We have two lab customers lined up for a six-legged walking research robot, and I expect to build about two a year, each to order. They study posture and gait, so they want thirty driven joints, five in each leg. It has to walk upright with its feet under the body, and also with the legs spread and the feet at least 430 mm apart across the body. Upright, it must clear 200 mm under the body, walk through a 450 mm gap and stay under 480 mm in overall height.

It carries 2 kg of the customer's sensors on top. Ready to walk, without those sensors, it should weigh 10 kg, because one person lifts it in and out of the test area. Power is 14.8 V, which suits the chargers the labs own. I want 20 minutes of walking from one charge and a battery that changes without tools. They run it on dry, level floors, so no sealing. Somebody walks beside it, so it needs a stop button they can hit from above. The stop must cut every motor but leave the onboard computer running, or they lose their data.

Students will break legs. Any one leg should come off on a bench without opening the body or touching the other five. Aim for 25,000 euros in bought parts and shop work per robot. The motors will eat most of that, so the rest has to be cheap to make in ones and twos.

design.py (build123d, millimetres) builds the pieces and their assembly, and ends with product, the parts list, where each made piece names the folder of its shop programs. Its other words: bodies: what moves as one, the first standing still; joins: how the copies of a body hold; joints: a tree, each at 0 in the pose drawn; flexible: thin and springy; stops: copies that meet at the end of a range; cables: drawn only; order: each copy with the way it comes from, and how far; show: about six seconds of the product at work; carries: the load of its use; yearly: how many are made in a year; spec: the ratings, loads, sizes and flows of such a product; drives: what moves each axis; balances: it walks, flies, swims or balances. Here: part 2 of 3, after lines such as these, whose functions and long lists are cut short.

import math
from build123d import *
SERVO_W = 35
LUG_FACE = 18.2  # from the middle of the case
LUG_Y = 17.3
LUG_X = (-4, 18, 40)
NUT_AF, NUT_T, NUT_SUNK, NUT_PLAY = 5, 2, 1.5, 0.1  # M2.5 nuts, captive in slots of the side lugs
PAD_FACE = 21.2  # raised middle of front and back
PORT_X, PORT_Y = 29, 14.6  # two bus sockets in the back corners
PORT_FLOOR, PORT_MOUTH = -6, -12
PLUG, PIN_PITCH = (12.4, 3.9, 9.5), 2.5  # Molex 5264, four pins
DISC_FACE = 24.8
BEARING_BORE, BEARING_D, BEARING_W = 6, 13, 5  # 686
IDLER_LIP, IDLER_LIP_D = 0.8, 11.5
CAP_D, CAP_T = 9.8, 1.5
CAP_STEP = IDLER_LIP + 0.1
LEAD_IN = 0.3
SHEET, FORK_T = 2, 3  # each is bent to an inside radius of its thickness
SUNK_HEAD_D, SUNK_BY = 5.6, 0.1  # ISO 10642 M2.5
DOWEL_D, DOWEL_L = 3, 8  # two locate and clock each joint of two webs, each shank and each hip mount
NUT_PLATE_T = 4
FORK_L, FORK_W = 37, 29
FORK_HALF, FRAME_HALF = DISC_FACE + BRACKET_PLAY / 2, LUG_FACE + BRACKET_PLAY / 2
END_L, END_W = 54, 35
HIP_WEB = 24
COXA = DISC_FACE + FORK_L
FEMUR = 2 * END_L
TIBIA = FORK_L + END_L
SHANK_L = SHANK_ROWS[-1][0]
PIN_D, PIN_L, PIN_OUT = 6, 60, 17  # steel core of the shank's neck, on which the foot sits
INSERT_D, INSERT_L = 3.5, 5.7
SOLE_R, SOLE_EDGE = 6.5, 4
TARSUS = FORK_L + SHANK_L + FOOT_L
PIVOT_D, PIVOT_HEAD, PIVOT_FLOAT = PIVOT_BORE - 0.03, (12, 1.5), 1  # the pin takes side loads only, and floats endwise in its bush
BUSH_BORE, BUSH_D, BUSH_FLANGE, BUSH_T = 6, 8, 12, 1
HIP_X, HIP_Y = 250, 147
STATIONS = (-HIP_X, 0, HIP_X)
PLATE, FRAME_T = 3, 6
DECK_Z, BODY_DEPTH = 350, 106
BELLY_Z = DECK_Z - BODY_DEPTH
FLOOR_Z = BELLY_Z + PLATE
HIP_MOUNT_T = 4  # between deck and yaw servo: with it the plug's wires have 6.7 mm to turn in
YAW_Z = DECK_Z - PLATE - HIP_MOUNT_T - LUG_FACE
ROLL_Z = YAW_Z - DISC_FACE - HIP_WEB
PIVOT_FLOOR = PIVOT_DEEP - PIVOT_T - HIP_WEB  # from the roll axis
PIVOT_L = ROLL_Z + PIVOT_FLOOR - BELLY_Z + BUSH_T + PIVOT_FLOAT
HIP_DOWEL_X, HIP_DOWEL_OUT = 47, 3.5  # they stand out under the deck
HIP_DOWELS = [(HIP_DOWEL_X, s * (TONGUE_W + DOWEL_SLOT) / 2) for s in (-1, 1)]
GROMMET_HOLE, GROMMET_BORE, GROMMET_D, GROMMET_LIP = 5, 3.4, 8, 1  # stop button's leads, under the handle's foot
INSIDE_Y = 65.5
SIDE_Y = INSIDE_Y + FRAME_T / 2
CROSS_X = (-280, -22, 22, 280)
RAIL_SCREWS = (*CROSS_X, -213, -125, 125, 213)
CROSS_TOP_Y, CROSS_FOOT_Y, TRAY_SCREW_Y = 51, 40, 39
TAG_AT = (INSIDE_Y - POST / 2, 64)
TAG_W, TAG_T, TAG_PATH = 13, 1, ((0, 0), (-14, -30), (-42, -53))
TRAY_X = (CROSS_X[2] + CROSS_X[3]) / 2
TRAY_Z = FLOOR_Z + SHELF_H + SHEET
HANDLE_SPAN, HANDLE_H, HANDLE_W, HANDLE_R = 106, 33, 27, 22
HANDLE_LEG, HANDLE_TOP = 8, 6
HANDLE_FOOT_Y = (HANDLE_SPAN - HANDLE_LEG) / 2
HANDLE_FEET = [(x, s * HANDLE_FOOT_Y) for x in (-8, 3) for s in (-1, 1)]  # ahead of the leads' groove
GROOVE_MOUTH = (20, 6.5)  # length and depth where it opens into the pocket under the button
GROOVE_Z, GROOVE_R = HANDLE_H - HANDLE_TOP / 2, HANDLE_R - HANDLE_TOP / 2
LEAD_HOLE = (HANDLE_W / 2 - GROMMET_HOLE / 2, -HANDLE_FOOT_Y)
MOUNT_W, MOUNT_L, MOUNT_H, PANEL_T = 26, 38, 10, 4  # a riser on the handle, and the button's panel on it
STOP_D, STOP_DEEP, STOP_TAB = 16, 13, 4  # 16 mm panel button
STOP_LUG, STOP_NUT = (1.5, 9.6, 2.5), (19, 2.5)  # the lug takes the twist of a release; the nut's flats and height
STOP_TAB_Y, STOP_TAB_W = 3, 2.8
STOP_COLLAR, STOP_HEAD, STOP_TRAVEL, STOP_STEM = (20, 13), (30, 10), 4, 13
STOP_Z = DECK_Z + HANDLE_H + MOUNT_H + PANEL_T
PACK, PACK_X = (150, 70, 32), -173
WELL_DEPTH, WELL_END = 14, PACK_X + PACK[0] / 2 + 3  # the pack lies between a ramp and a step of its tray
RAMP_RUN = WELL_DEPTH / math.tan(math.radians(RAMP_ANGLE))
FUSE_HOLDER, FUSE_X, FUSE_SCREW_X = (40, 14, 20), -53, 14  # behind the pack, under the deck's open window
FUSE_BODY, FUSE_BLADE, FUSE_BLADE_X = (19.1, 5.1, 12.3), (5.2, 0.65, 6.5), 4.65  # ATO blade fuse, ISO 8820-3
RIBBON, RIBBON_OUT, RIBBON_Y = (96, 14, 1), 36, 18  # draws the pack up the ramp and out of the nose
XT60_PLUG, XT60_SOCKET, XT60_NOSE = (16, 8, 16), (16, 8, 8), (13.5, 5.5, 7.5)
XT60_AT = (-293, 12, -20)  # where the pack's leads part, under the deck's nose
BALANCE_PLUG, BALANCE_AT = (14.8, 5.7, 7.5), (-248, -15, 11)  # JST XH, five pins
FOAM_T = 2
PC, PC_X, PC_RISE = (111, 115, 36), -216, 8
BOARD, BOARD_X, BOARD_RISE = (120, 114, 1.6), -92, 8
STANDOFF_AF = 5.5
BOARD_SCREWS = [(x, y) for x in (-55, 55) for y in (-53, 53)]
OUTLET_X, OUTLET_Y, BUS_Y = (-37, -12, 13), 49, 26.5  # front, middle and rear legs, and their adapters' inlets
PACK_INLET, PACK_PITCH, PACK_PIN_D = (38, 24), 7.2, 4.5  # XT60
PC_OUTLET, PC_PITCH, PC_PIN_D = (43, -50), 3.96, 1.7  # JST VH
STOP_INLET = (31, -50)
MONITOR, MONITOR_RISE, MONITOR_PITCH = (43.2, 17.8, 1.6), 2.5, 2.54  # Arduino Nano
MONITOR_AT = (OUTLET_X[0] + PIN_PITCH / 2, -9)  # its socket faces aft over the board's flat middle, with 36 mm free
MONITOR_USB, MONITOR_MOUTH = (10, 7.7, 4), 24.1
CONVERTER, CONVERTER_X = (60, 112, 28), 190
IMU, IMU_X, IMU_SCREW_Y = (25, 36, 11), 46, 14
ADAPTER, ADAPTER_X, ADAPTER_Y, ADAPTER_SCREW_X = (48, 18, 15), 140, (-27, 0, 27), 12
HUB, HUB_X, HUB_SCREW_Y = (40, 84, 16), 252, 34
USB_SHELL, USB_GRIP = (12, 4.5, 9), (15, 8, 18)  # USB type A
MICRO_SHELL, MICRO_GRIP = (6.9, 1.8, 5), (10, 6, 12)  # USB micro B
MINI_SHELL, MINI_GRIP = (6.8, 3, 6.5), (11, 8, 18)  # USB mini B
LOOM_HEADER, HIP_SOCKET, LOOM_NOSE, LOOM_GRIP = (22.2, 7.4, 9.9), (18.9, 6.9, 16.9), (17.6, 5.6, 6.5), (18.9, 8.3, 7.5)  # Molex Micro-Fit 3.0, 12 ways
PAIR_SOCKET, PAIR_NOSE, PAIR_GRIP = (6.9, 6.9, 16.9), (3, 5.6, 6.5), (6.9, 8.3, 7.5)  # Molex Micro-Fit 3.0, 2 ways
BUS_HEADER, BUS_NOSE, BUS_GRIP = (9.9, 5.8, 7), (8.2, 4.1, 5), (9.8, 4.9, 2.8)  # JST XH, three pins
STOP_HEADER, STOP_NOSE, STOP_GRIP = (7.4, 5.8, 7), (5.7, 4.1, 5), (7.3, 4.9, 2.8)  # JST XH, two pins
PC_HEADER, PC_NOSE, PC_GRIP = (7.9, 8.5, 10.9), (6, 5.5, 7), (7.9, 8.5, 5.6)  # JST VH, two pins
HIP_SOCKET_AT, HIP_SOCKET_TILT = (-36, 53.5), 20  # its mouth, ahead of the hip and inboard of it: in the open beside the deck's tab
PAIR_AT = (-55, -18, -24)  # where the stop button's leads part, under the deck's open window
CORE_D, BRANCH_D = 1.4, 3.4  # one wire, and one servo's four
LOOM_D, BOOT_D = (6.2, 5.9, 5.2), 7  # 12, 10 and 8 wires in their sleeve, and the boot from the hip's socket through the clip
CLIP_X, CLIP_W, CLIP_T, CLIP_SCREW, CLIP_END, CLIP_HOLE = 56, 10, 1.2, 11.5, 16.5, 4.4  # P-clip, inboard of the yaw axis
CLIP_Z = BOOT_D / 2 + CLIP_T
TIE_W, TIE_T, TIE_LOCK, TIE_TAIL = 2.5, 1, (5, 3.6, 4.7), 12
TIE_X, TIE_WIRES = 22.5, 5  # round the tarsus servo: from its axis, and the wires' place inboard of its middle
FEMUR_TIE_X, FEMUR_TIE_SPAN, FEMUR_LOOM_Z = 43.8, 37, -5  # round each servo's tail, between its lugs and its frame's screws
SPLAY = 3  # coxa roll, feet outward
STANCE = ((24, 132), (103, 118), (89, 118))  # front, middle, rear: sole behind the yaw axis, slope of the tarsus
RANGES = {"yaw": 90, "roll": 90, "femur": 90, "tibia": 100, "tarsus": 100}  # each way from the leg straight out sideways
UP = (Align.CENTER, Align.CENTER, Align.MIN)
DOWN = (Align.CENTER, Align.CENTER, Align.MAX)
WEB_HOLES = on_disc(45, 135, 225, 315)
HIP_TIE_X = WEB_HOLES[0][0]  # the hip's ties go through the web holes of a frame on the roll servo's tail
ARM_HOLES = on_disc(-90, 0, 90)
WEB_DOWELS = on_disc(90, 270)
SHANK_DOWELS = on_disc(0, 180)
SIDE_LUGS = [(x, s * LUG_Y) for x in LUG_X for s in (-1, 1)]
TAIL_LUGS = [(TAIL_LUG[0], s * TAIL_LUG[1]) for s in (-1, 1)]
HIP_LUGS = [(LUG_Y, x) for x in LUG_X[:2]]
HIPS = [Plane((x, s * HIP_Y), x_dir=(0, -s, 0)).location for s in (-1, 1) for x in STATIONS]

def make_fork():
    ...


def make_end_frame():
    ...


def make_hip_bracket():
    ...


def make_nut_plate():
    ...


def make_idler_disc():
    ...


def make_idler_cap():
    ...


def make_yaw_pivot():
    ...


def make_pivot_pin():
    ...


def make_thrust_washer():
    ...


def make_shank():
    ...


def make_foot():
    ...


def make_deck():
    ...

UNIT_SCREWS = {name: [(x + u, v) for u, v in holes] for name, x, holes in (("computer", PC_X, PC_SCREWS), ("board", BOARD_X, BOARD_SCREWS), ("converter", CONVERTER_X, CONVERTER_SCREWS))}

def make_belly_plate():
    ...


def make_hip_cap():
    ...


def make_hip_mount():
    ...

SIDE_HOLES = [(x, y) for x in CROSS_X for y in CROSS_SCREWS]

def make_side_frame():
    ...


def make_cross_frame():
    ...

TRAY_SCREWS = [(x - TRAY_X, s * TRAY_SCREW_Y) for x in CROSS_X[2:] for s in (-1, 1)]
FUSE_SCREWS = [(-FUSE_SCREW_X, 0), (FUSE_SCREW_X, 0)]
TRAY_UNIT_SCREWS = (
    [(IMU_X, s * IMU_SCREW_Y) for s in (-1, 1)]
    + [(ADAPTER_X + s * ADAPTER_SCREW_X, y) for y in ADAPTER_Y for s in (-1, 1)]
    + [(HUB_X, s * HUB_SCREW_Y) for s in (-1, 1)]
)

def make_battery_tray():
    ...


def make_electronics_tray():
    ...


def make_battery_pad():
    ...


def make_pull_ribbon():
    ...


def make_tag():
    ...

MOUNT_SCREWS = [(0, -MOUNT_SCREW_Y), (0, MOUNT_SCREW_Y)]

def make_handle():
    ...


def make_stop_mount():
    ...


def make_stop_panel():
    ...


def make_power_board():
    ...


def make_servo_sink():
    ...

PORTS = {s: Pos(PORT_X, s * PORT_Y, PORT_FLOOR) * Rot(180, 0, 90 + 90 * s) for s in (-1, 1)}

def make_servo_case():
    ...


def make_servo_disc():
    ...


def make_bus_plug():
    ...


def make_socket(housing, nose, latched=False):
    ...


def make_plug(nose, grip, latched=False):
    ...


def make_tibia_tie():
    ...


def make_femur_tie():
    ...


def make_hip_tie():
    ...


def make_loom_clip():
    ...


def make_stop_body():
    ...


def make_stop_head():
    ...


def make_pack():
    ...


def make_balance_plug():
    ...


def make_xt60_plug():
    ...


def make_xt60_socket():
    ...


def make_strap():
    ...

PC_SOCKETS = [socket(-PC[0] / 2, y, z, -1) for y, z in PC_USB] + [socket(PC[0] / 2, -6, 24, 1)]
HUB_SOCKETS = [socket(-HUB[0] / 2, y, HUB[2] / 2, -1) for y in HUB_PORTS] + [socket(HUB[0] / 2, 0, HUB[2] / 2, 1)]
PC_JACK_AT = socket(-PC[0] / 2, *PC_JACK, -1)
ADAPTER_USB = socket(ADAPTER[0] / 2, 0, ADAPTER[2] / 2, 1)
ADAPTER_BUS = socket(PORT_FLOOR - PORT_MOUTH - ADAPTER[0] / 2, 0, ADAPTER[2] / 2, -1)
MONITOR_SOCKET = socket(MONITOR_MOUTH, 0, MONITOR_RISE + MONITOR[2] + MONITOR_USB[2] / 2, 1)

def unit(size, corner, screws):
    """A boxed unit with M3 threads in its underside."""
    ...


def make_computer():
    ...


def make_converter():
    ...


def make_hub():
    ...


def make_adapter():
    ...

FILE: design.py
def make_imu():
    return unit(IMU, 2, [(0, -IMU_SCREW_Y), (0, IMU_SCREW_Y)])


def make_monitor():
    with BuildPart() as monitor:
        with GridLocations(0, 6 * MONITOR_PITCH, 1, 2):  # pin strips
            Box(15 * MONITOR_PITCH, MONITOR_PITCH, MONITOR_RISE, align=UP)
        with Locations((0, 0, MONITOR_RISE)):
            Box(*MONITOR, align=UP)
        with Locations(MONITOR_SOCKET):
            Box(*MONITOR_USB[1:], MONITOR_USB[0], align=DOWN)
            Box(*MINI_SHELL, align=DOWN, mode=Mode.SUBTRACT)
    return monitor.part


def make_fuse():
    with BuildPart() as fuse:
        Box(*FUSE_BODY, align=UP)
        with GridLocations(2 * FUSE_BLADE_X, 0, 2, 1):
            Box(*FUSE_BLADE, align=DOWN)
    return fuse.part


def make_fuse_holder():
    with BuildPart() as holder:
        add(unit(FUSE_HOLDER, 2, FUSE_SCREWS))
        add(Pos(0, 0, FUSE_HOLDER[2]) * make_fuse(), mode=Mode.SUBTRACT)
    return holder.part


def make_usb_plug(shell=USB_SHELL, grip=USB_GRIP):
    with BuildPart() as plug:
        with BuildSketch():
            RectangleRounded(*grip[:2], 2)
        extrude(amount=grip[2])
        Box(*shell, align=DOWN)
    return plug.part


def make_barrel_plug():
    with BuildPart() as plug:
        Cylinder(4.5, USB_GRIP[2], align=UP)
        Cylinder(5.5 / 2, 9, align=DOWN)
    return plug.part


# ================================================================ standard parts
def make_ring(bore, outside, height, z=0.0):
    with BuildPart() as ring:
        with Locations((0, 0, z)):
            Cylinder(outside / 2, height, align=UP)
        Hole(bore / 2)
    return ring.part


def make_bush():
    with BuildPart() as bush:
        Cylinder(BUSH_D / 2, PLATE, align=DOWN)
        chamfer(bush.edges().sort_by(Axis.Z)[0], LEAD_IN)
        Cylinder(BUSH_FLANGE / 2, BUSH_T, align=UP)
        Hole(BUSH_BORE / 2)
    return bush.part


def make_pin(d, length):
    with BuildPart() as pin:
        Cylinder(d / 2, length, align=UP)
        chamfer(pin.edges().filter_by(GeomType.CIRCLE), d / 10)
    return pin.part


def make_grommet():
    with BuildPart() as grommet:
        Cylinder(GROMMET_HOLE / 2, PLATE, align=UP)
        chamfer(grommet.edges().sort_by(Axis.Z)[-1], LEAD_IN)
        Cylinder(GROMMET_D / 2, GROMMET_LIP, align=DOWN)
        Hole(GROMMET_BORE / 2)
    return grommet.part


def make_standoff():
    with BuildPart() as standoff:
        Cylinder(0.59 * STANDOFF_AF, BOARD_RISE, align=UP)
        chamfer(standoff.edges().filter_by(GeomType.CIRCLE), 0.08 * STANDOFF_AF)
        with BuildSketch():
            RegularPolygon(STANDOFF_AF / 2, 6, major_radius=False, rotation=30)
        extrude(amount=BOARD_RISE, mode=Mode.INTERSECT)
        Hole(3 / 2)
    return standoff.part


def make_nut(d, flats, height):
    face, corner, rise = 0.48 * flats, 0.58 * flats, 0.05 * flats
    with BuildPart() as nut:
        with BuildSketch(Plane.XZ):
            Polygon((d / 2, 0), (face, 0), (corner, rise), (corner, height - rise), (face, height), (d / 2, height), align=None)
        revolve(axis=Axis.Z)
        with BuildSketch():
            RegularPolygon(flats / 2, 6, major_radius=False, rotation=30)
        extrude(amount=height, mode=Mode.INTERSECT)
    return nut.part


def make_sunk_screw(length):
    with BuildPart() as screw:
        Cone(2.5 / 2, SUNK_HEAD_D / 2, (SUNK_HEAD_D - 2.5) / 2, align=DOWN)
        Cylinder(2.5 / 2, length, align=DOWN)
        with BuildSketch():
            RegularPolygon(1.5 / 2, 6, major_radius=False)
        extrude(amount=-1.1, mode=Mode.SUBTRACT)
    return screw.part


def make_cap_screw(d, length):
    head, key = {2.5: (4.5, 2), 4: (7, 3)}[d]
    with BuildPart() as screw:
        Cylinder(head / 2, d, align=UP)
        Cylinder(d / 2, length, align=DOWN)
        with BuildSketch(Plane.XY.offset(d)):
            RegularPolygon(key / 2, 6, major_radius=False)
        extrude(amount=-0.55 * d, mode=Mode.SUBTRACT)
    return screw.part


def make_button_screw(length):
    with BuildPart() as screw:
        with BuildSketch(Plane.XZ):
            with BuildLine():
                Polyline((1.3, 1.65), (0, 1.65), (0, -length), (1.5, -length), (1.5, 0), (2.85, 0), (2.85, 0.25))
                RadiusArc((2.85, 0.25), (1.3, 1.65), -3.2)
            make_face()
        revolve(axis=Axis.Z)
        with BuildSketch(Plane.XY.offset(1.65)):
            RegularPolygon(1, 6, major_radius=False)
        extrude(amount=-1.1, mode=Mode.SUBTRACT)
    return screw.part


# ================================================================ places, and the order in which the copies go in
places, bodies, joins, joints, drives, cables = {}, {"frame": []}, [], [], [], []
FLIP = Rot(180, 0, 0)
FORE, AFT, RISE, FALL = (-1, 0, 0), (1, 0, 0), (0, 0, 1), (0, 0, -1)


def put(piece, at, body="frame"):
    places.setdefault(piece, []).append(at)
    bodies.setdefault(body, []).append(copy := f"{piece}-{len(places[piece])}")
    return copy


def point(at, x=0.0, y=0.0, z=0.0):
    return [round(v, 4) for v in (at * Pos(x, y, z)).position]


def way(at, x=0.0, y=0.0, z=1.0):
    return [round(v, 6) for v in ((at * Pos(x, y, z)).position - at.position).normalized()]


def step(copies, direction=(0, 0, 1), travel=60):
    return {"put": copies if isinstance(copies, list) else [copies], "from": list(direction), "travel": travel}


def group(name, steps, direction, travel=80):
    return [{"group": name, "steps": steps}, step("@" + name, direction, travel)]


def fasten(piece, at, spots, body="frame", travel=12):
    """Screws on the face z = 0 of at. Every metal thread gets medium threadlocker."""
    return step([put(piece, at * Pos(x, y), body) for x, y in spots], way(at), travel)


def both_faces(piece, at, half, spots, body):
    """Screws in the faces z = +half and z = -half of at."""
    return [fasten(piece, at * Pos(0, 0, half), spots, body), fasten(piece, at * Pos(0, 0, -half) * FLIP, [(x, -y) for x, y in spots], body)]


def web(at, x, outward):
    """The face x of a bracket's web, seen from outside or from inside."""
    return at * Plane((x, 0, 0), x_dir=(0, 1, 0), z_dir=(1 if outward else -1, 0, 0)).location


def plug_in(piece, at, host, body="frame"):
    joins.append([plug := put(piece, at, body), host, "press"])  # held by its sprung contacts or friction latch
    return step(plug, way(at), 12)


def captive_nuts(at, along, faces, body):
    """Nuts pushed from both sides into a servo's lugs: at those places along it, in its front (1) or back (-1)."""
    height = LUG_FACE - NUT_SUNK - NUT_T / 2
    return [step([put("Nut M2.5", at * Pos(x, s * LUG_Y, face * height - NUT_T / 2), body) for x in along for face in faces], way(at, 0, s, 0), 10) for s in (-1, 1)]


def hip_socket(x, s):
    """The mouth of a leg's socket, with its catch outward."""
    return Pos(x + HIP_SOCKET_AT[0], s * (HIP_Y - CLIP_X), ROLL_Z + HIP_SOCKET_AT[1]) * Rot(0, -90 - HIP_SOCKET_TILT, 0) * Rot(0, 0, 90 - 90 * s)


def lead(d, finish, *path):
    """path: (body, place, point, direction) each."""
    cables.append({"d": d, "finish": finish, "through": [[body, point(at, *p), way(at, *v)] for body, at, p, v in path]})


def wire(d, finish, *path):
    """A lead within the body. path: (point, direction) each, heights from the deck's top."""
    lead(d, finish, *[("frame", Pos(0, 0, DECK_Z), p, v) for p, v in path])


def leg_angles(reach, slope, roll=SPLAY, lift=0.0):
    """Femur, tibia and tarsus angles that set the sole's edge down at that reach from the yaw axis."""
    tilt, lean, last = math.radians(slope), math.cos(math.radians(roll)), TARSUS - SOLE_EDGE
    drop = (ROLL_Z - lift - SOLE_EDGE - SOLE_R * math.sqrt(1 - (math.sin(tilt) * lean) ** 2)) / lean
    x, z = reach - COXA - last * math.cos(tilt), drop - last * math.sin(tilt)
    knee = math.acos((x * x + z * z - FEMUR**2 - TIBIA**2) / (2 * FEMUR * TIBIA))
    femur = math.atan2(z, x) - math.atan2(TIBIA * math.sin(knee), FEMUR + TIBIA * math.cos(knee))
    return {"femur": math.degrees(femur), "tibia": math.degrees(knee), "tarsus": slope - math.degrees(femur + knee)}


def servo(joint, at, body, disc_at, disc_body, on, moves, axis, limits):
    """A servo with its joint. The rating is a fifth of the stall torque on 14.8 V; the controller keeps the legs off each other and the body."""
    parts = [put("Servo case", at, body), put("Servo heat sink", at, body), put("Servo output disc", disc_at, disc_body)]
    joints.append({"name": joint, "type": "hinge", "on": on, "moves": moves, "at": point(at), "axis": axis, "range": [round(a, 1) for a in limits]})
    drives.append({"joint": joint, "by": [parts[0], parts[2]], "rated": 2, "peak": 10, "speed": 330, "brake": False})
    return parts


def idler(name, at, body, fork_at, fork_body):
    face = Pos(0, 0, -DISC_FACE)
    disc = put("Idler disc", fork_at * face, fork_body)
    rings = [put("Bearing outer ring", fork_at * face * Pos(0, 0, IDLER_LIP), fork_body), put("Bearing inner ring", at * face * Pos(0, 0, IDLER_LIP), body)]
    joins.append([rings[0], disc, "press"])  # a light fit against the lip, with retaining compound
    cap = at * face * Pos(0, 0, IDLER_LIP - CAP_STEP - CAP_T)
    return [
        *group(name + " idler", [step(disc), step(rings, way(at), 10)], way(at, z=-1), 15),
        step(put("Idler cap", cap, body), way(at, z=-1), 15),
        fasten("Screw M3x16", cap * FLIP, [(0, 0)], body, 20),
    ]


def dowels(at, spots, tight_in, body="frame"):
    """Dowels that stand on z = 0 of at, pressed in from its +z side."""
    pins = fasten("Dowel", at, spots, body)
    joins.extend([pin, host, "press"] for pin in pins["put"] for host in tight_in)
    return pins


def join_webs(name, servo_at, piece, at, x, thickness, body):
    """A servo's end frame, and web to web with it that piece: both go over the two dowels of a nut plate, and four screws draw them tight."""
    plate_at = web(servo_at, END_L - SHEET - NUT_PLATE_T, True)
    frame, plate = put("End frame", servo_at, body), put("Nut plate", plate_at, body)
    return [
        step(frame),
        *group(name + " nut plate", [step(plate), dowels(plate_at, WEB_DOWELS, [plate], body)], way(plate_at, z=-1), 20),
        step(put(piece, at, body), way(plate_at), 20),
        fasten("Screw M2.5x8", web(at, x - thickness, False), WEB_HOLES, body),
    ]


def build_leg(name, x, s, stance):
    """One leg on side s, from the yaw servo to the foot: the steps that build it and hang it in the body."""
    hip, coxa, femur, tibia, tarsus = (f"{name} {link}" for link in ("hip", "coxa", "femur", "tibia", "tarsus"))
    angle = leg_angles(*stance)
    hip_at = Pos(x, s * HIP_Y, ROLL_Z)
    coxa_at = hip_at * Rot(s * SPLAY, 0, 0)
    femur_at = coxa_at * Pos(COXA, 0, 0) * Rot(0, angle["femur"], 0)
    tibia_at = femur_at * Pos(FEMUR, 0, 0) * Rot(0, angle["tibia"], 0)
    tarsus_at = tibia_at * Pos(TIBIA, 0, 0) * Rot(0, angle["tarsus"], 0)
    across = lambda u, tail: Plane((u, 0, 0), x_dir=(tail, 0, 0), z_dir=(0, s, 0)).location  # output discs face outward
    pitch = lambda link: (way(coxa_at, 0, 1, 0), (-RANGES[link] - angle[link], RANGES[link] - angle[link]))

    # hip: the yaw disc carries the roll servo between two brackets
    yaw_at = Plane((x, s * HIP_Y, YAW_Z), x_dir=(0, -s, 0), z_dir=(0, 0, -1)).location
    roll_servo = Plane((0, 0, 0), x_dir=(0, -s, 0), z_dir=(1, 0, 0)).location
    roll_at = hip_at * roll_servo
    upper, lower = (hip_at * Plane((0, 0, 0), x_dir=(0, 0, v), z_dir=(v * s, 0, 0)).location for v in (1, -1))
    coxa_fork, tibia_fork, tarsus_fork = coxa_at * across(COXA, -1), tibia_at * across(0, 1), tarsus_at * across(0, 1)
    femur_servo, tibia_servo, tarsus_servo = femur_at * across(0, 1), femur_at * across(FEMUR, -1), tibia_at * across(TIBIA, -1)
    yaw = servo(name + " yaw", yaw_at, "frame", yaw_at, hip, "frame", hip, [0, 0, s], (90 - RANGES["yaw"], 90 + RANGES["yaw"]))
    roll = servo(name + " roll", roll_at, hip, coxa_at * roll_servo, coxa, hip, coxa, [s, 0, 0], (-RANGES["roll"] - SPLAY, RANGES["roll"] - SPLAY))
    first = servo(name + " femur", femur_servo, femur, coxa_fork, coxa, coxa, femur, *pitch("femur"))
    second = servo(name + " tibia", tibia_servo, femur, tibia_fork, tibia, femur, tibia, *pitch("tibia"))
    third = servo(name + " tarsus", tarsus_servo, tibia, tarsus_fork, tarsus, tibia, tarsus, *pitch("tarsus"))
    mount_at = Plane((x, s * HIP_Y, YAW_Z + LUG_FACE), x_dir=(0, -s, 0)).location
    clip_at, socket_at = mount_at * Pos(CLIP_X, 0, 0) * FLIP, hip_socket(x, s)
    steps = [
        step(yaw[:2]),
        step(put("Thrust washer", yaw_at * Pos(0, 0, PAD_FACE)), (0, 0, -1), 10),
        step(yaw[2], (0, 0, -1), 20),
        *captive_nuts(yaw_at, LUG_X, [-1], "frame"),
        plug_in("Bus plug", yaw_at * PORTS[-s], yaw[0]),
        step(put("Hip mount", mount_at), travel=10),
        fasten("Sunk screw M2.5x8", mount_at * Pos(0, 0, HIP_MOUNT_T - SUNK_BY), TAIL_LUGS),
        step(put("Loom clip", clip_at), (0, 0, -1), 10),
        fasten("Screw M4x6", clip_at * Pos(0, 0, 2 * CLIP_T), [(CLIP_SCREW, 0)]),
        step(put("Hip bracket", upper, hip), (0, 0, -1), 20),
        fasten("Screw M2.5x5", web(upper, HIP_WEB - SHEET, False), WEB_HOLES, hip),
        *group(name + " roll servo", [
            step(roll),
            *captive_nuts(roll_at, LUG_X[:2], [-1, 1], hip),
            step(tail_frame := put("End frame", roll_at, hip), (0, -s, 0), 15),  # it anchors the loom
            *both_faces("Screw M2.5x6", roll_at, FRAME_HALF + SHEET, TAIL_LUGS, hip),
        ], (0, 0, -1), 60),
        *both_faces("Screw M2.5x6", upper, FRAME_HALF + SHEET, HIP_LUGS, hip),
        *group(name + " pivot", [
            step(put("Hip bracket", lower, hip)),
            step(put("Yaw pivot", hip_at * Pos(0, 0, -HIP_WEB), hip), (0, 0, -1), 10),
            fasten("Screw M2.5x5", web(lower, HIP_WEB - SHEET, False), WEB_HOLES, hip),
        ], (0, 0, -1), 30),
        *both_faces("Screw M2.5x6", lower, FRAME_HALF + SHEET, HIP_LUGS, hip),
        step(put("Fork", coxa_fork, coxa), (1, 0, 0), 20),
        fasten("Screw M2.5x6", web(coxa_fork, FORK_L - FORK_T, False), WEB_HOLES, coxa),
    ]

    # femur: two servos tail to tail
    steps += group(femur, [
        *join_webs(femur, tibia_servo, "End frame", femur_servo, END_L, SHEET, femur),
        step(first, way(femur_at, -1, 0, 0), 30),
        *both_faces("Screw M2.5x6", femur_servo, FRAME_HALF + SHEET, TAIL_LUGS, femur),
        step(second, way(femur_at, 1, 0, 0), 30),
        *both_faces("Screw M2.5x6", tibia_servo, FRAME_HALF + SHEET, TAIL_LUGS, femur),
        *idler(femur, femur_servo, femur, coxa_fork, coxa),
        *idler(tibia, tibia_servo, femur, tibia_fork, tibia),
    ], way(coxa_at, 1, 0, 0), 40)
    steps += both_faces("Screw M2.5x6", coxa_fork, FORK_HALF + FORK_T, ARM_HOLES, coxa)

    # tibia: a fork and the tarsus servo
    steps += group(tibia, [
        *join_webs(tibia, tarsus_servo, "Fork", tibia_fork, FORK_L, FORK_T, tibia),
        step(third, way(tibia_at, 1, 0, 0), 30),
        *both_faces("Screw M2.5x6", tarsus_servo, FRAME_HALF + SHEET, TAIL_LUGS, tibia),
        *idler(tarsus, tarsus_servo, tibia, tarsus_fork, tarsus),
    ], way(tibia_at, 1, 0, 0), 40)
    steps += both_faces("Screw M2.5x6", tibia_fork, FORK_HALF + FORK_T, ARM_HOLES, tibia)

    # tarsus: a fork, the shank and its foot
    root = tarsus_at * Plane((FORK_L, 0, 0), x_dir=(0, 1, 0), z_dir=(1, 0, 0)).location
    shank, foot = put("Shank", root, tarsus), put("Foot", root * Pos(0, 0, SHANK_L), tarsus)
    pin = put("Shank pin", root * Pos(0, 0, SHANK_L + PIN_OUT - PIN_L), tarsus)
    inserts = fasten("Insert M2.5", root * FLIP, WEB_HOLES, tarsus)
    joins.extend([[pin, shank, "glue"], [foot, pin, "glue"]])
    joins.extend([insert, shank, "press"] for insert in inserts["put"])  # knurled, and melted in with an iron; drawn at their holes' size
    steps += group(tarsus, [
        step(shank),
        inserts,
        dowels(root * Pos(0, 0, DOWEL_L - FORK_T) * FLIP, SHANK_DOWELS, [shank], tarsus),
        step(pin, way(root), 50),
        step(foot, way(root), 20),
        step(put("Fork", tarsus_fork, tarsus), way(root, z=-1), 20),
        fasten("Screw M2.5x8", web(tarsus_fork, FORK_L - FORK_T, False), WEB_HOLES, tarsus),
    ], way(tarsus_at, 1, 0, 0), 40)
    steps += both_faces("Screw M2.5x6", tarsus_fork, FORK_HALF + FORK_T, ARM_HOLES, tarsus)

    # each servo has one plug, on its own branch of the leg's loom; ties hold the loom on hip, femur and tibia, so that no pull reaches a splice or a plug
    for at, case, body, port in ((roll_at, roll, hip, s), (femur_servo, first, femur, -s), (tibia_servo, second, femur, s), (tarsus_servo, third, tibia, -s)):
        steps.append(plug_in("Bus plug", at * PORTS[port], case[0], body))
    band = lambda u, inboard: Plane((u, -s * inboard, 0), x_dir=(0, 0, 1), z_dir=(s, 0, 0)).location
    ties = {
        **{put("Hip tie", hip_at * band(u, END_L - SHEET / 2), hip): tail_frame for u in (-HIP_TIE_X, HIP_TIE_X)},
        **{put("Femur tie", femur_at * band(u, 0), femur): case[0] for u, case in ((FEMUR_TIE_X, first), (FEMUR - FEMUR_TIE_X, second))},
        put("Cable tie", tibia_at * band(TIBIA - TIE_X, 0) * Rot(0, 0, 90), tibia): third[0],
    }
    joins.extend([tie, host, "tie"] for tie, host in ties.items())
    steps.append({"put": list(ties), "in_place": "tied"})

    def run(d, *path):
        """path: body, place, point and direction, with y counted toward the robot's middle."""
        lead(d, "black rubber", *[(body, at, (p[0], -s * p[1], p[2]), (v[0], -s * v[1], v[2])) for body, at, p, v in path])

    mouth, bend = PLUG[2] - PORT_FLOOR, 3.5 * CORE_D  # the wires leave a plug's end, along its axis
    clip_z, hip_y, femur_y = YAW_Z + LUG_FACE - CLIP_Z - ROLL_Z, END_L + LOOM_D[1] / 2, PAD_FACE + LOOM_D[2] / 2
    on_frame, on_hip, on_coxa, on_femur, on_tibia = ("frame", hip_at), (hip, hip_at), (coxa, coxa_at), (femur, femur_at), (tibia, tibia_at)
    boot_end, hip_end, femur_end = (CLIP_W, CLIP_X, clip_z), (HIP_TIE_X + TIE_W, hip_y, 0), (FEMUR - FEMUR_TIE_X + TIE_W, femur_y, FEMUR_LOOM_Z)
    run(BOOT_D, ("frame", socket_at, (0, 0, -HIP_SOCKET[2]), FALL), (*on_frame, (-CLIP_W / 2, CLIP_X, clip_z), AFT), (*on_frame, boot_end, AFT))
    run(  # from the clip to the hip's ties: the loop unwinds as the hip turns
        LOOM_D[1], (*on_frame, boot_end, AFT),
        (*on_frame, (32, 55, 54), (1, 0, -1)),
        (*on_hip, (18, 58, 22), FORE),
        (*on_hip, (-28, 58, 38), FORE),
        (*on_hip, (-47, 57, 19), FALL),
        (*on_hip, (-28, hip_y, 0), AFT),
        (*on_hip, hip_end, AFT),
    )
    run(BRANCH_D, (*on_hip, (0, hip_y, 0), FALL), (*on_hip, (-14, 59, -14), FORE), (*on_hip, (-31, 43, -PORT_Y), (0, -1, 0)), (*on_hip, (-mouth, PORT_X, -PORT_Y), AFT))
    run(  # from the hip's ties to the femur's: the loop under the coxa
        LOOM_D[2], (*on_hip, hip_end, AFT),
        (*on_hip, (41, 52, -30), (0, -0.2, -1)),
        (*on_coxa, (21, 42, -72), (-0.1, -0.2, -1)),
        (*on_coxa, (40, 34, -92), (1, -0.2, 0)),
        (*on_coxa, (58, 29, -70), (-0.1, -0.1, 1)),
        (*on_femur, (22, femur_y + 1, -23), RISE),
        (*on_femur, (FEMUR_TIE_X - TIE_W, femur_y, FEMUR_LOOM_Z), AFT),
        (*on_femur, femur_end, AFT),
    )
    for u in (-1, 1):
        run(
            BRANCH_D, (*on_femur, (FEMUR / 2, femur_y, FEMUR_LOOM_Z), (0.3 * u, 1, 0.3)),
            (*on_femur, (FEMUR / 2 + 14 * u, 33, 6), (u, 0, 0.8)),
            (*on_femur, (FEMUR / 2 + (FEMUR / 2 - PORT_X) * u, mouth, PORT_Y), (0, -1, 0)),
        )
    for core, (v, w) in zip((-1.5, -0.5, 0.5, 1.5), ((-1, 1), (-1, -1), (1, 1), (1, -1))):
        u, v, w, top = core * PIN_PITCH, v * CORE_D / 2, w * CORE_D / 2, YAW_Z - ROLL_Z + mouth
        run(  # to the yaw servo: in through the mount's gap, and down into the plug
            CORE_D, (*on_frame, (CLIP_W, CLIP_X - CORE_D, clip_z + core * CORE_D), (1, -0.4, 0)),
            (*on_frame, (34 - u, 43, top + u / 2), (0, -1, 0.2)),
            (*on_frame, (PORT_Y + bend + 4, PORT_X + u, top + bend), FORE),
            (*on_frame, (PORT_Y + bend, PORT_X + u, top + bend), FORE),
            (*on_frame, (PORT_Y, PORT_X + u, top), FALL),
        )
        tied = (TIE_WIRES + v, w - (SERVO_W + BRANCH_D) / 2)
        run(  # four loose wires behind the knee, and back through the tibia's tie
            CORE_D, (*on_femur, (femur_end[0], femur_y + v, FEMUR_LOOM_Z - w), AFT),
            (*on_femur, (80 - w, femur_y + v, -24), (0.3, 0, -1)),
            (*on_tibia, (54, mouth + 6 + u, -66 - 5 * w), (1, 0, -0.4)),
            (*on_tibia, (82 + 2 * w, mouth + 3 + u, -46), (0, -0.4, 1)),
            (*on_tibia, (TIBIA - TIE_X + TIE_W, *tied), FORE),
            (*on_tibia, (TIBIA - TIE_X - TIE_W, *tied), FORE),
            (*on_tibia, (54 + u, mouth + v, -27 + w), (0, 1, -0.3)),
            (*on_tibia, (TIBIA - PORT_X + u, mouth + 2 * bend, -PORT_Y - 1.5 * bend), (0.4, 0, 1)),
            (*on_tibia, (TIBIA - PORT_X + u, mouth, -PORT_Y), (0, -1, 0)),
        )

    # the leg slides in from outside until its mount stops on the deck's dowels; the pin from below holds it, and the cap's screws draw it tight
    pin_at, cap_at = hip_at * Pos(0, 0, PIVOT_FLOOR - PIVOT_L - PIVOT_HEAD[1]), Plane((x, s * HIP_Y, DECK_Z), x_dir=(0, -s, 0)).location
    return [
        *group(name + " leg", steps, (0, s, 0), 120),
        step(put("Pivot pin", pin_at, hip), (0, 0, -1), 15),
        fasten("Screw M3x16", pin_at * FLIP, [(0, 0)], hip, 20),
        step(put("Hip cap", cap_at), travel=10),
        fasten("Screw M2.5x14", cap_at * Pos(0, 0, SHEET), SIDE_LUGS, travel=18),
        step(leg_socket := put("Hip socket", socket_at), way(socket_at), 20),
        plug_in("Loom plug", socket_at, leg_socket),
    ]


# frame
belly = put("Belly plate", Pos(0, 0, BELLY_Z))
underside = Pos(0, 0, BELLY_Z) * FLIP
bushes = [put("Pivot bush", Pos(0, 0, BELLY_Z) * hip * FLIP) for hip in HIPS]
joins += [[bush, belly, "press"] for bush in bushes]  # sold oversize for a reamed H7 seat, and drawn as fitted
cross_at = [Plane((x - FRAME_T / 2, 0, FLOOR_Z), x_dir=(0, 1, 0), z_dir=(1, 0, 0)).location for x in CROSS_X]
side_at = [Plane((0, s * (INSIDE_Y + FRAME_T), FLOOR_Z), x_dir=(-s, 0, 0), z_dir=(0, s, 0)).location for s in (-1, 1)]
rail_screws = [(x, s * SIDE_Y) for x in RAIL_SCREWS for s in (-1, 1)]
order = [
    step(belly),
    step(bushes, (0, 0, -1), 10),
    step([put("Cross frame", at) for at in cross_at]),
    fasten("Screw M3x10", underside, [(x, s * CROSS_FOOT_Y) for x in CROSS_X for s in (-1, 1)]),
    step([put("Side frame", at * Pos(0, 0, -FRAME_T)) for at in side_at], travel=110),
    fasten("Screw M3x10", underside, rail_screws),
    *[fasten("Screw M3x12", at, SIDE_HOLES, travel=15) for at in side_at],
]

# lower bay: computer, power board, converter
floor = Pos(0, 0, FLOOR_Z)
pc_at, board_at = floor * Pos(PC_X, 0, PC_RISE), floor * Pos(BOARD_X, 0, BOARD_RISE)
computer, board = put("Computer", pc_at), put("Power board", board_at)


def on_board(x, y, height=0):
    return board_at * Pos(x, y, BOARD[2] + height)


outlet_at = {s: [on_board(x, s * OUTLET_Y, LOOM_HEADER[2]) * Rot(0, 0, 90 - 90 * s) for x in OUTLET_X] for s in (-1, 1)}  # latches outward

bus_at = [on_board(x, BUS_Y, BUS_HEADER[2]) for x in OUTLET_X]
stop_inlet_at, pc_outlet_at, pack_inlet_at = on_board(*STOP_INLET, STOP_HEADER[2]), on_board(*PC_OUTLET, PC_HEADER[2]), on_board(*PACK_INLET, XT60_PLUG[2]) * Rot(0, 180, 0)
monitor_at = on_board(*MONITOR_AT)
headers = [  # the socket's copy, its plug and its mouth
    *[(put("Loom header", at), "Loom plug", at) for at in outlet_at[-1] + outlet_at[1]],
    *[(put("Bus header", at), "Bus lead plug", at) for at in bus_at],
    (put("Stop header", stop_inlet_at), "Stop plug", stop_inlet_at),
    (put("Converter header", pc_outlet_at), "Converter plug", pc_outlet_at),
    (put("Monitor", monitor_at), "Mini USB plug", monitor_at * MONITOR_SOCKET),
]
pack_inlet = put("Supply plug", pack_inlet_at)
soldered = [pack_inlet, *[header for header, _, _ in headers]]
joins += [[part, board, "solder"] for part in soldered]  # their pins are left out
order += [
    fasten("Spacer", floor, UNIT_SCREWS["computer"]),
    step(computer, travel=110),
    fasten("Screw M3x16", underside, UNIT_SCREWS["computer"], travel=20),
    fasten("Standoff", floor, UNIT_SCREWS["board"]),
    fasten("Screw M3x6", underside, UNIT_SCREWS["board"]),
    *group("board", [step(board), step(soldered, travel=10)], (0, 0, 1), 110),
    fasten("Screw M3x5", on_board(0, 0), BOARD_SCREWS),
    *[plug_in(plug, at, header) for header, plug, at in headers],  # once, from above, while the bay is open
    {**plug_in("Pack socket", pack_inlet_at, pack_inlet), "from": [0, 0, 1]},
    *[plug_in("USB plug", pc_at * at, computer) for at in PC_SOCKETS[1:]],
    plug_in("Barrel plug", pc_at * PC_JACK_AT, computer),
    step(put("Converter", floor * Pos(CONVERTER_X, 0, 0)), travel=110),
    fasten("Screw M3x8", underside, UNIT_SCREWS["converter"]),
]

# upper bay: the pack in front, adapters, hub and inertial unit behind
shelf = Pos(0, 0, TRAY_Z)
hub_at, adapter_at = shelf * Pos(HUB_X, 0, 0), [shelf * Pos(ADAPTER_X, y, 0) for y in ADAPTER_Y]
hub, adapters = put("USB hub", hub_at), [put("Bus adapter", at) for at in adapter_at]
well_at = shelf * Pos(0, 0, -WELL_DEPTH)
pack_tray, pad, pack = put("Battery tray", shelf * Pos(-TRAY_X, 0, -SHEET)), put("Battery pad", well_at * Pos(PACK_X, 0, 0)), put("Battery", well_at * Pos(PACK_X, 0, FOAM_T))
strap, ribbon = put("Battery strap", shelf), put("Pull ribbon", well_at * Pos(PACK_X - PACK[0] / 2 - RIBBON_OUT + RIBBON[0] / 2, RIBBON_Y, FOAM_T + PACK[2]))
joins += [[pad, pack_tray, "glue"], [ribbon, pack, "glue"], [strap, pack, "tie"], [strap, pack_tray, "tie"]]
fuse_at = shelf * Pos(FUSE_X, 0, 0)
fuse_holder = put("Fuse holder", fuse_at)
tag_at = cross_at[0] * Pos(*TAG_AT, -TAG_T)
order += [
    *group("electronics", [
        step(put("Electronics tray", shelf * Pos(TRAY_X, 0, -SHEET))),
        step([put("Inertial unit", shelf * Pos(IMU_X, 0, 0)), *adapters, hub]),
        fasten("Screw M3x6", shelf * Pos(0, 0, -SHEET) * FLIP, TRAY_UNIT_SCREWS),
    ], (0, 0, 1)),
    *group("pack tray", [step(pack_tray), step(fuse_holder), fasten("Screw M3x6", fuse_at * Pos(0, 0, -SHEET) * FLIP, FUSE_SCREWS)], (0, 0, 1), 60),
    *[fasten("Screw M3x8", shelf * Pos(x, 0, 0), TRAY_SCREWS) for x in (-TRAY_X, TRAY_X)],
    *[plug_in("USB plug", hub_at * at, hub) for at in HUB_SOCKETS],
    *[plug_in(piece, at * mouth, adapter) for at, adapter in zip(adapter_at, adapters) for piece, mouth in (("Micro USB plug", ADAPTER_USB), ("Bus plug", ADAPTER_BUS))],
    step(pad),
    step(put("Tag", tag_at), (-1, 0, 0), 10),
    fasten("Screw M3x6", tag_at * FLIP, [(0, 0)]),
]

# deck, with the hips' dowels, handle and stop button; the button's nut is tightened on the bare panel
deck_top, deck_under, stop_at = Pos(0, 0, DECK_Z), Pos(0, 0, DECK_Z - PLATE), Pos(0, 0, STOP_Z)
deck, grommet = put("Deck", deck_under), put("Grommet", deck_under * Pos(*LEAD_HOLE))
joins.append([grommet, deck, "glue"])  # potted with the leads
stop = [put("Stop button body", stop_at), put("Stop button head", stop_at, "stop head")]
joints.append({"name": "stop", "type": "slide", "on": "frame", "moves": "stop head", "at": point(stop_at), "axis": [0, 0, -1], "range": [0, STOP_TRAVEL], "holds_by": stop})  # its own spring and latch
pair_at = deck_top * Plane(PAIR_AT, x_dir=(0, -1, 0), z_dir=(-1, 0, 0)).location
order += [
    *group("deck", [
        step(deck),
        *[dowels(deck_under * hip * Pos(0, 0, -HIP_DOWEL_OUT), HIP_DOWELS, [deck]) for hip in HIPS],
        step(grommet, (0, 0, -1), 10),
        *group("handle", [
            step(put("Handle", deck_top)),
            step(put("Stop mount", deck_top * Pos(0, 0, HANDLE_H))),
            *group("stop", [
                step(put("Stop panel", stop_at * Pos(0, 0, -PANEL_T))),
                step(stop, travel=30),
                step(put("Stop button nut", stop_at * Pos(0, 0, -PANEL_T) * FLIP), (0, 0, -1), 25),
            ], (0, 0, 1), 30),
            fasten("Screw M3x20", deck_top * Pos(0, 0, HANDLE_H - HANDLE_TOP) * FLIP, MOUNT_SCREWS, travel=25),
        ], (0, 0, 1), 20),
        fasten("Screw M4x10", deck_under * FLIP, HANDLE_FEET),
    ], (0, 0, 1)),
    fasten("Screw M3x10", deck_top, rail_screws + [(x, s * CROSS_TOP_Y) for x in CROSS_X for s in (-1, 1)]),
    step(pair_socket := put("Stop lead socket", pair_at), travel=40),
    plug_in("Stop lead plug", pair_at, pair_socket),
]

# legs, one by one, with the body on a stand; each comes out again by its seven screws and the plug at its hip
LEGS = [(f"{hand} {station}", k, s) for hand, s in (("left", -1), ("right", 1)) for k, station in enumerate(("front", "middle", "rear"))]
for leg, k, s in LEGS:
    order += build_leg(leg, STATIONS[k], s, STANCE[k])

# the pack slides in through the nose, with 6 mm over it, and down the ramp; plugging it in starts the computer, and the servos stay off
balance_at = Plane((*BALANCE_AT[:2], DECK_Z + BALANCE_AT[2]), x_dir=(0, 1, 0), z_dir=(1, 0, 0.6)).location
xt60_at = Plane((*XT60_AT[:2], DECK_Z + XT60_AT[2]), x_dir=(0, 0, 1), z_dir=(0, 1, 0)).location
xt60 = [put("Supply plug", xt60_at), put("Pack socket", xt60_at)]
joins.append([*xt60, "press"])  # sprung contacts
order += [
    {"group": "pack", "steps": [step(pack), step(ribbon, travel=10)]},
    {"put": ["@pack"], "path": [[round(-RAMP_RUN, 1), 0, WELL_DEPTH], [-200, 0, 0]]},
    {"put": [strap], "in_place": "tied"},  # hook and loop
    step(put("Balance plug", balance_at)),
    {**plug_in("Main fuse", fuse_at * Pos(0, 0, FUSE_HOLDER[2]), fuse_holder), "travel": 25},
    step(xt60[0], (-1, 0, 0), 30),
    step(xt60[1], (0, -1, 0), 12),
]

# ================================================================ wiring in the body
# Supply rails:
#   pack, 14.8 V, charged to 16 V at most for the servos' sake: two 12 AWG leads by the XT60 pair in the nose and the
#     30 A main fuse on the battery tray to the power board's XT60 and shunt
#   servo rail, 14.8 V, behind two switches in series: a 30 A relay, and a MOSFET that charges the rail in some 20 ms;
#     a 16 V suppressor clamps it. Six 12-way outlets, one for each leg
#   computer rail, 14.8 V ahead of both, self-resetting 7 A fuse: converter to 19 V 5 A, then the computer's barrel jack
#   5 V, 0.9 A a socket, from the computer's USB: hub, three bus adapters, inertial unit
# Each servo has its driver and encoder inside, and no brake. It has its own pair of 22 AWG wires from the board, behind
# a self-resetting fuse that holds 3 A, its plug's rating, and opens in seconds at the 6.3 A of a stall. No current passes
# through one servo to the next. At rated torque a servo takes 1.3 A; the tripod gait takes about 10 A in all.
# A leg's five pairs and its RS-485 pair run in one sleeved loom, which parts at a latching 12-way plug at the hip and
# branches at each servo. One adapter serves two legs.
# The stop button's closed contact, behind a 0.2 A fuse, feeds the relay's coil and enables the MOSFET: either cuts all drives.
# The monitor reports volts and amps by USB and drops out at a stop or over 30 A. It switches on again only when the operator
# resets it, with the pack between 13 and 16 V: first each switch alone, to see that the other has opened, then the relay
# without load, then the MOSFET.
# 10 uF and 1 k hold the monitor's reset line high, so that opening its USB port or restarting the computer leaves the servos on.
# In the body the leads are tied to the frames where they pass; those ties are left out
shelf_top = TRAY_Z - DECK_Z
pack_top = shelf_top - WELL_DEPTH + FOAM_T + PACK[2]
usb_z, adapter_z, fuse_z = shelf_top + HUB[2] / 2, shelf_top + ADAPTER[2] / 2, shelf_top + FUSE_HOLDER[2] / 2
converter_face = CONVERTER_X - CONVERTER[0] / 2


def plug_end(at, length=USB_GRIP[2], x=0.0, y=0.0):
    return point(Pos(0, 0, -DECK_Z) * at, x, y, length)


pack_front, lead_x = PACK_X - PACK[0] / 2, LEAD_HOLE[0]
for pole, colour in ((-1, "red plastic"), (1, "black rubber")):
    x, y, z = XT60_AT[0], XT60_AT[1], XT60_AT[2] + pole * PACK_PITCH / 2
    wire(4, colour, ((pack_front, -27, pack_top - 9 + 2.5 * pole), FORE), ((x + 22, -27, z - 8), (-1, 0.1, 0.4)), ((x, y - XT60_SOCKET[2], z), (0, 1, 0)))
    beside_pack = [((x, y + XT60_PLUG[2], z), (0, 1, 0)), ((x + 15, 43, z), AFT), ((-106, 41, z), AFT)]
    end = plug_end(pack_inlet_at, -XT60_SOCKET[2], -pole * PACK_PITCH / 2)
    if pole < 0:
        wire(4, colour, *beside_pack, ((-90, 21, -27), (0, -1, -0.2)), ((FUSE_X - FUSE_HOLDER[0] / 2, 0, fuse_z), AFT))
        wire(4, colour, ((end[0], FUSE_HOLDER[1] / 2, fuse_z), (0, 1, 0)), ((*end[:2], -48), FALL), (end, FALL))
    else:
        wire(4, colour, *beside_pack, ((-72, 32, z), (1, -0.3, 0)), ((*end[:2], -42), FALL), (end, FALL))
    end = plug_end(pc_outlet_at, PC_GRIP[2], pole * PC_PITCH / 2)
    wire(2.5, colour, (end, RISE), ((-36, -46 - 2 * pole, -66), (1, 0.2, 0)), ((30, -42 - 2 * pole, -76), AFT), ((converter_face, -38 - 3 * pole, -92), AFT))

    # the stop button's leads: out of the pocket, along the handle's groove, down through its foot to their socket, and from its plug to the board
    x, row = lead_x + pole * CORE_D / 2, pole * PIN_PITCH / 2
    wire(CORE_D, colour, ((STOP_TAB_W / 2, pole * STOP_TAB_Y, GROOVE_Z), AFT), ((x, -GROOVE_MOUTH[0] / 2, GROOVE_Z), (0, -1, 0)), ((x, GROOVE_R - HANDLE_FOOT_Y, GROOVE_Z), (0, -1, 0)),
         ((x, -HANDLE_FOOT_Y, GROOVE_Z - GROOVE_R), FALL), ((x, -HANDLE_FOOT_Y, -PLATE - GROMMET_LIP), FALL), ((-6, -40, PAIR_AT[2] - row), (-1, 0.7, 0)), (plug_end(pair_at, -PAIR_SOCKET[2], y=-row), FORE))
    wire(CORE_D, colour, (plug_end(pair_at, PAIR_GRIP[2], y=-row), FORE), ((-73 + row, -24, -40), (0, -0.4, -1)), ((-64 + row, -42, -56), (0.3, -0.6, -1)), (plug_end(stop_inlet_at, STOP_GRIP[2], row), FALL))

for s in (-1, 1):  # the legs' looms, from their plugs on the board to those at the hips
    outlets = [(plug_end(at, LOOM_GRIP[2]), RISE) for at in outlet_at[s]]
    front, middle, rear = ((plug_end(at := hip_socket(x, s), LOOM_GRIP[2]), way(at, z=-1)) for x in STATIONS)
    wire(LOOM_D[0], "black rubber", outlets[0], ((-142, s * 50, -44), (-1, 0, 0.9)), ((-200, s * 51, -24), FORE), ((-292, s * 51, -24), FORE), ((-313, s * 71, -28), (0, s, -0.1)), front)
    wire(LOOM_D[0], "black rubber", outlets[1], ((-100, s * 53, -48), (0.4, s * 0.4, 1)), ((-84, s * 68.5, -32), (1, s, 0.2)), middle)
    wire(LOOM_D[0], "black rubber", outlets[2], ((-59, s * 52, -56), AFT), ((24, s * 53, -56), AFT), ((132, s * 54, -52), (1, 0, 0.1)), ((168, s * 68.5, -42), (1, s, 0.4)), rear)

hub_ends = [plug_end(hub_at * at) for at in HUB_SOCKETS]
for k, (x, y, port) in enumerate(zip(OUTLET_X, ADAPTER_Y, (0, 1, 3))):  # hub to adapters, adapters to the board
    wire(3.5, "grey plastic", (hub_ends[port], FORE), ((ADAPTER_X + ADAPTER[0] / 2 + MICRO_GRIP[2], y, adapter_z), FORE))
    wire(3, "light grey plastic", ((point(adapter_at[1] * ADAPTER_BUS, z=PLUG[2])[0], y, adapter_z), FORE), ((88, y, -46), (-1, 0, -1)), ((55, y, -61), FORE), ((-25, 5 + 5 * k, -62), FORE),
         ((BOARD_X + x + 20, 9 + 4 * k, -64), (-1, 0.2, -0.1)), (plug_end(bus_at[k], BUS_GRIP[2]), FALL))
wire(3.5, "grey plastic", (hub_ends[2], FORE), ((182, 13.5, usb_z), FORE), ((108, 13.5, usb_z), FORE), ((IMU_X + IMU[0] / 2, 6, shelf_top + IMU[2] / 2), FORE))
wire(4, "black rubber", (hub_ends[4], AFT), ((306, 8, -49), (0, 0.4, -1)), ((290, 16, -65), FORE), ((200, 22, -56), FORE), ((60, 38, -60), (-1, 0.2, -0.1)), ((-22, 53, -68), (-1, 0.2, 0)),
     ((-70, 61, -68), FORE), ((-130, 61, -66), FORE), ((-180, 59, -54), FORE), ((-286, 44, -54), FORE), ((-314, 31, -67), (0, -1, -0.8)), (plug_end(pc_at * PC_SOCKETS[1]), AFT))
wire(3.5, "black rubber", ((converter_face, -20, -90), FORE), ((60, -22, -68), FORE), ((-22, -24, -62), FORE), ((-100, -34, -62), FORE), ((-135, -38, -62), FORE), ((-175, -48, -54), (-1, -0.2, 0)), ((-288, -48, -54), FORE),
     ((-310, -42, -67), (0, 0.4, -1)), (plug_end(pc_at * PC_JACK_AT), AFT))
wire(3, "black rubber", (plug_end(pc_at * PC_SOCKETS[2]), AFT), ((-85, MONITOR_AT[1], -67), AFT), ((-75, MONITOR_AT[1], -77), FALL), (plug_end(monitor_at * MONITOR_SOCKET, MINI_GRIP[2]), FORE))

# the pack's balance lead leaves its front end, so that it comes out ahead of the pack, and stands up through the deck's window
for k, colour in enumerate(("red", "yellow", "green", "blue", "black")):
    y = BALANCE_AT[1] + PIN_PITCH * (k - 2)
    wire(1.5, colour + " plastic", ((pack_front, y, pack_top - 6), FORE), ((pack_front - 14, y, -14), RISE), ((BALANCE_AT[0], y, BALANCE_AT[2]), (1, 0, 0.6)))


# The stance as drawn is for standing. To walk, each ankle swings ahead of its foot, and the feet come under the femur axes:
# with 2 kg on the deck a foot then bears up to 60 N, and a servo holds up to 2.2 N m upright and 1.9 sprawled; it is rated 2.
WALK = ((80, 72, -7), (65, 71, 7), (52, 81, -7))  # front, middle, rear: reach, slope and roll; a tripod's lone foot stands wide, and so bears less
SPRAWL_X, SPRAWL_STAND, SPRAWL_SWING = 60, (100, 82), (140, 58)  # end feet from their hips; sideways reach and slope
STRIDE, LIFT, SWING_SLOPE = 20, 20, 68
RAISED = (50, 20, 190, 40, 65)  # between upright and sprawled


def move(seconds, *postures):
    """The postures are dealt out round the body: two make tripods, three make pairs. Each gives yaw, roll, reach, slope and lift for station k."""
    angles = {}
    for leg, k, s in LEGS:
        yaw, roll, reach, slope, lift = postures[(k if s < 0 else 5 - k) % len(postures)](k)
        drawn, now = leg_angles(*STANCE[k]), leg_angles(reach, slope, roll, lift)
        angles |= {f"{leg} yaw": round(yaw, 1), f"{leg} roll": roll - SPLAY, **{f"{leg} {link}": round(now[link] - drawn[link], 2) for link in now}}
    return {"move": angles, "seconds": seconds, "steady": True}


def folded(share):
    return lambda k: (0, SPLAY, STANCE[k][0], STANCE[k][1] + share * (WALK[k][1] - STANCE[k][1]), 0)


def upright(stride=0, lift=0):
    return lambda k: (0, WALK[k][2], WALK[k][0] + stride, SWING_SLOPE if lift else WALK[k][1], lift)


def sprawled(stride=0, lift=0):
    def posture(k):
        x, (y, slope) = (k - 1) * SPRAWL_X + stride, SPRAWL_SWING if lift else SPRAWL_STAND
        return math.degrees(math.atan2(y, x)), 0, math.hypot(x, y), slope, lift

    return posture


def by_pairs(old, swing, new, seconds):
    return [move(seconds, *n * [new], now, *(2 - n) * [old]) for n in range(3) for now in (swing, new)]


TRIPOD_CYCLE = [upright(lift=LIFT), upright(-STRIDE), upright(), upright(STRIDE)]
PAIR_CYCLE = [sprawled(lift=LIFT), *[sprawled(STRIDE * n / 2) for n in range(-2, 3)]]
show = [
    *[move(0.1, folded(n / 8)) for n in range(1, 9)],
    *by_pairs(folded(1), upright(lift=LIFT), upright(), 0.15),
    *[move(0.25, TRIPOD_CYCLE[n % 4], TRIPOD_CYCLE[(n + 2) % 4]) for n in range(7)],
    move(0.15, upright()),
    *by_pairs(upright(), lambda k: RAISED, sprawled(), 0.35),
    *[move(0.2, *[PAIR_CYCLE[(n - 2 * pair) % 6] for pair in range(3)]) for n in range(7)],
    move(0.2, sprawled()),
]


def copies(piece, shape):
    return [at * shape for at in places[piece]]


if __name__ == "__main__":
    assembly = Compound(children=[
        *copies("Belly plate", make_belly_plate()),  # Belly plate
        *copies("Deck", make_deck()),  # Deck
        *copies("Side frame", make_side_frame()),  # Side frame
        *copies("Cross frame", make_cross_frame()),  # Cross frame
        *copies("Battery tray", make_battery_tray()),  # Battery tray
        *copies("Electronics tray", make_electronics_tray()),  # Electronics tray
        *copies("Hip cap", make_hip_cap()),  # Hip cap
        *copies("Hip mount", make_hip_mount()),  # Hip mount
        *copies("Handle", make_handle()),  # Handle
        *copies("Stop mount", make_stop_mount()),  # Stop mount
        *copies("Stop panel", make_stop_panel()),  # Stop panel
        *copies("Power board", make_power_board()),  # Power board
        *copies("Battery pad", make_battery_pad()),  # Battery pad
        *copies("Pull ribbon", make_pull_ribbon()),  # Pull ribbon
        *copies("Tag", make_tag()),  # Tag
        *copies("Hip bracket", make_hip_bracket()),  # Hip bracket
        *copies("Yaw pivot", make_yaw_pivot()),  # Yaw pivot
        *copies("Pivot pin", make_pivot_pin()),  # Pivot pin
        *copies("Thrust washer", make_thrust_washer()),  # Thrust washer
        *copies("Fork", make_fork()),  # Fork
        *copies("End frame", make_end_frame()),  # End frame
        *copies("Nut plate", make_nut_plate()),  # Nut plate
        *copies("Idler disc", make_idler_disc()),  # Idler disc
        *copies("Idler cap", make_idler_cap()),  # Idler cap
        *copies("Shank", make_shank()),  # Shank
        *copies("Foot", make_foot()),  # Foot
        *copies("Servo case", make_servo_case()),  # Servo case
        *copies("Servo heat sink", make_servo_sink()),  # Servo heat sink
        *copies("Servo output disc", make_servo_disc()),  # Servo output disc
        *copies("Bearing inner ring", make_ring(BEARING_BORE, 8.2, BEARING_W)),  # Bearing inner ring
        *copies("Bearing outer ring", make_ring(8.6, BEARING_D, BEARING_W)),  # Bearing outer ring
        *copies("Pivot bush", make_bush()),  # Pivot bush
        *copies("Bus plug", make_bus_plug()),  # Bus plug
        *copies("Loom header", make_socket(LOOM_HEADER, LOOM_NOSE, True)),  # Loom header
        *copies("Hip socket", make_socket(HIP_SOCKET, LOOM_NOSE, True)),  # Hip socket
        *copies("Loom plug", make_plug(LOOM_NOSE, LOOM_GRIP, True)),  # Loom plug
        *copies("Stop lead socket", make_socket(PAIR_SOCKET, PAIR_NOSE, True)),  # Stop lead socket
        *copies("Stop lead plug", make_plug(PAIR_NOSE, PAIR_GRIP, True)),  # Stop lead plug
        *copies("Bus header", make_socket(BUS_HEADER, BUS_NOSE)),  # Bus header
        *copies("Bus lead plug", make_plug(BUS_NOSE, BUS_GRIP)),  # Bus lead plug
        *copies("Stop header", make_socket(STOP_HEADER, STOP_NOSE)),  # Stop header
        *copies("Stop plug", make_plug(STOP_NOSE, STOP_GRIP)),  # Stop plug
        *copies("Converter header", make_socket(PC_HEADER, PC_NOSE)),  # Converter header
        *copies("Converter plug", make_plug(PC_NOSE, PC_GRIP)),  # Converter plug
        *copies("Cable tie", make_tibia_tie()),  # Cable tie
        *copies("Femur tie", make_femur_tie()),  # Femur tie
        *copies("Hip tie", make_hip_tie()),  # Hip tie
        *copies("Loom clip", make_loom_clip()),  # Loom clip
        *copies("Grommet", make_grommet()),  # Grommet
        *copies("Stop button body", make_stop_body()),  # Stop button body
        *copies("Stop button head", make_stop_head()),  # Stop button head
        *copies("Stop button nut", make_nut(STOP_D, *STOP_NUT)),  # Stop button nut
        *copies("Battery", make_pack()),  # Battery
        *copies("Balance plug", make_balance_plug()),  # Balance plug
        *copies("Pack socket", make_xt60_socket()),  # Pack socket
        *copies("Supply plug", make_xt60_plug()),  # Supply plug
        *copies("Battery strap", make_strap()),  # Battery strap
        *copies("Fuse holder", make_fuse_holder()),  # Fuse holder
        *copies("Main fuse", make_fuse()),  # Main fuse
        *copies("Monitor", make_monitor()),  # Monitor
        *copies("Computer", make_computer()),  # Computer
        *copies("Converter", make_converter()),  # Converter
        *copies("USB hub", make_hub()),  # USB hub
        *copies("Bus adapter", make_adapter()),  # Bus adapter
        *copies("Inertial unit", make_imu()),  # Inertial unit
        *copies("USB plug", make_usb_plug()),  # USB plug
        *copies("Micro USB plug", make_usb_plug(MICRO_SHELL, MICRO_GRIP)),  # Micro USB plug
        *copies("Mini USB plug", make_usb_plug(MINI_SHELL, MINI_GRIP)),  # Mini USB plug
        *copies("Barrel plug", make_barrel_plug()),  # Barrel plug
        *copies("Spacer", make_ring(3.2, 6, PC_RISE)),  # Spacer
        *copies("Standoff", make_standoff()),  # Standoff
        *copies("Shank pin", make_pin(PIN_D, PIN_L)),  # Shank pin
        *copies("Dowel", make_pin(DOWEL_D, DOWEL_L)),  # Dowel
        *copies("Insert M2.5", make_ring(2.5, INSERT_D, INSERT_L, -INSERT_L)),  # Insert M2.5
        *copies("Nut M2.5", make_nut(2.5, NUT_AF, NUT_T)),  # Nut M2.5
        *copies("Sunk screw M2.5x8", make_sunk_screw(8)),  # Sunk screw M2.5x8
        *copies("Screw M2.5x5", make_cap_screw(2.5, 5)),  # Screw M2.5x5
        *copies("Screw M2.5x6", make_cap_screw(2.5, 6)),  # Screw M2.5x6
        *copies("Screw M2.5x8", make_cap_screw(2.5, 8)),  # Screw M2.5x8
        *copies("Screw M2.5x14", make_cap_screw(2.5, 14)),  # Screw M2.5x14
        *copies("Screw M3x5", make_button_screw(5)),  # Screw M3x5
        *copies("Screw M3x6", make_button_screw(6)),  # Screw M3x6
        *copies("Screw M3x8", make_button_screw(8)),  # Screw M3x8
        *copies("Screw M3x10", make_button_screw(10)),  # Screw M3x10
        *copies("Screw M3x12", make_button_screw(12)),  # Screw M3x12
        *copies("Screw M3x16", make_button_screw(16)),  # Screw M3x16
        *copies("Screw M3x20", make_button_screw(20)),  # Screw M3x20
        *copies("Screw M4x6", make_cap_screw(4, 6)),  # Screw M4x6
        *copies("Screw M4x10", make_cap_screw(4, 10)),  # Screw M4x10
    ])


def tapped(d, spots, z0, z1):
    pitch = {2.5: 0.45, 3: 0.5, 16: 1}[d]
    return [{"male": False, "d": d, "pitch": pitch, "from": [x, y, z0], "to": [x, y, z1]} for x, y in spots]


def made(name, material, finish):
    return {name: {"folder": name.lower().replace(" ", "_"), "material": material, "finish": finish}}


SERVO = "bus servo MX-106R, 14.8 V, 10 N m, 225:1 spur gears, coreless motor, 12 bit magnetic encoder, RS-485"
STOP = "emergency stop button 16 mm, 30 mm head, short body with anti-rotation lug, twist release, 1 NC"
PLATE_ALLOY, SHEET_ALLOY, PIVOT_STEEL = "aluminium 6061-T6", "aluminium 5052-H32", "stainless steel 303"
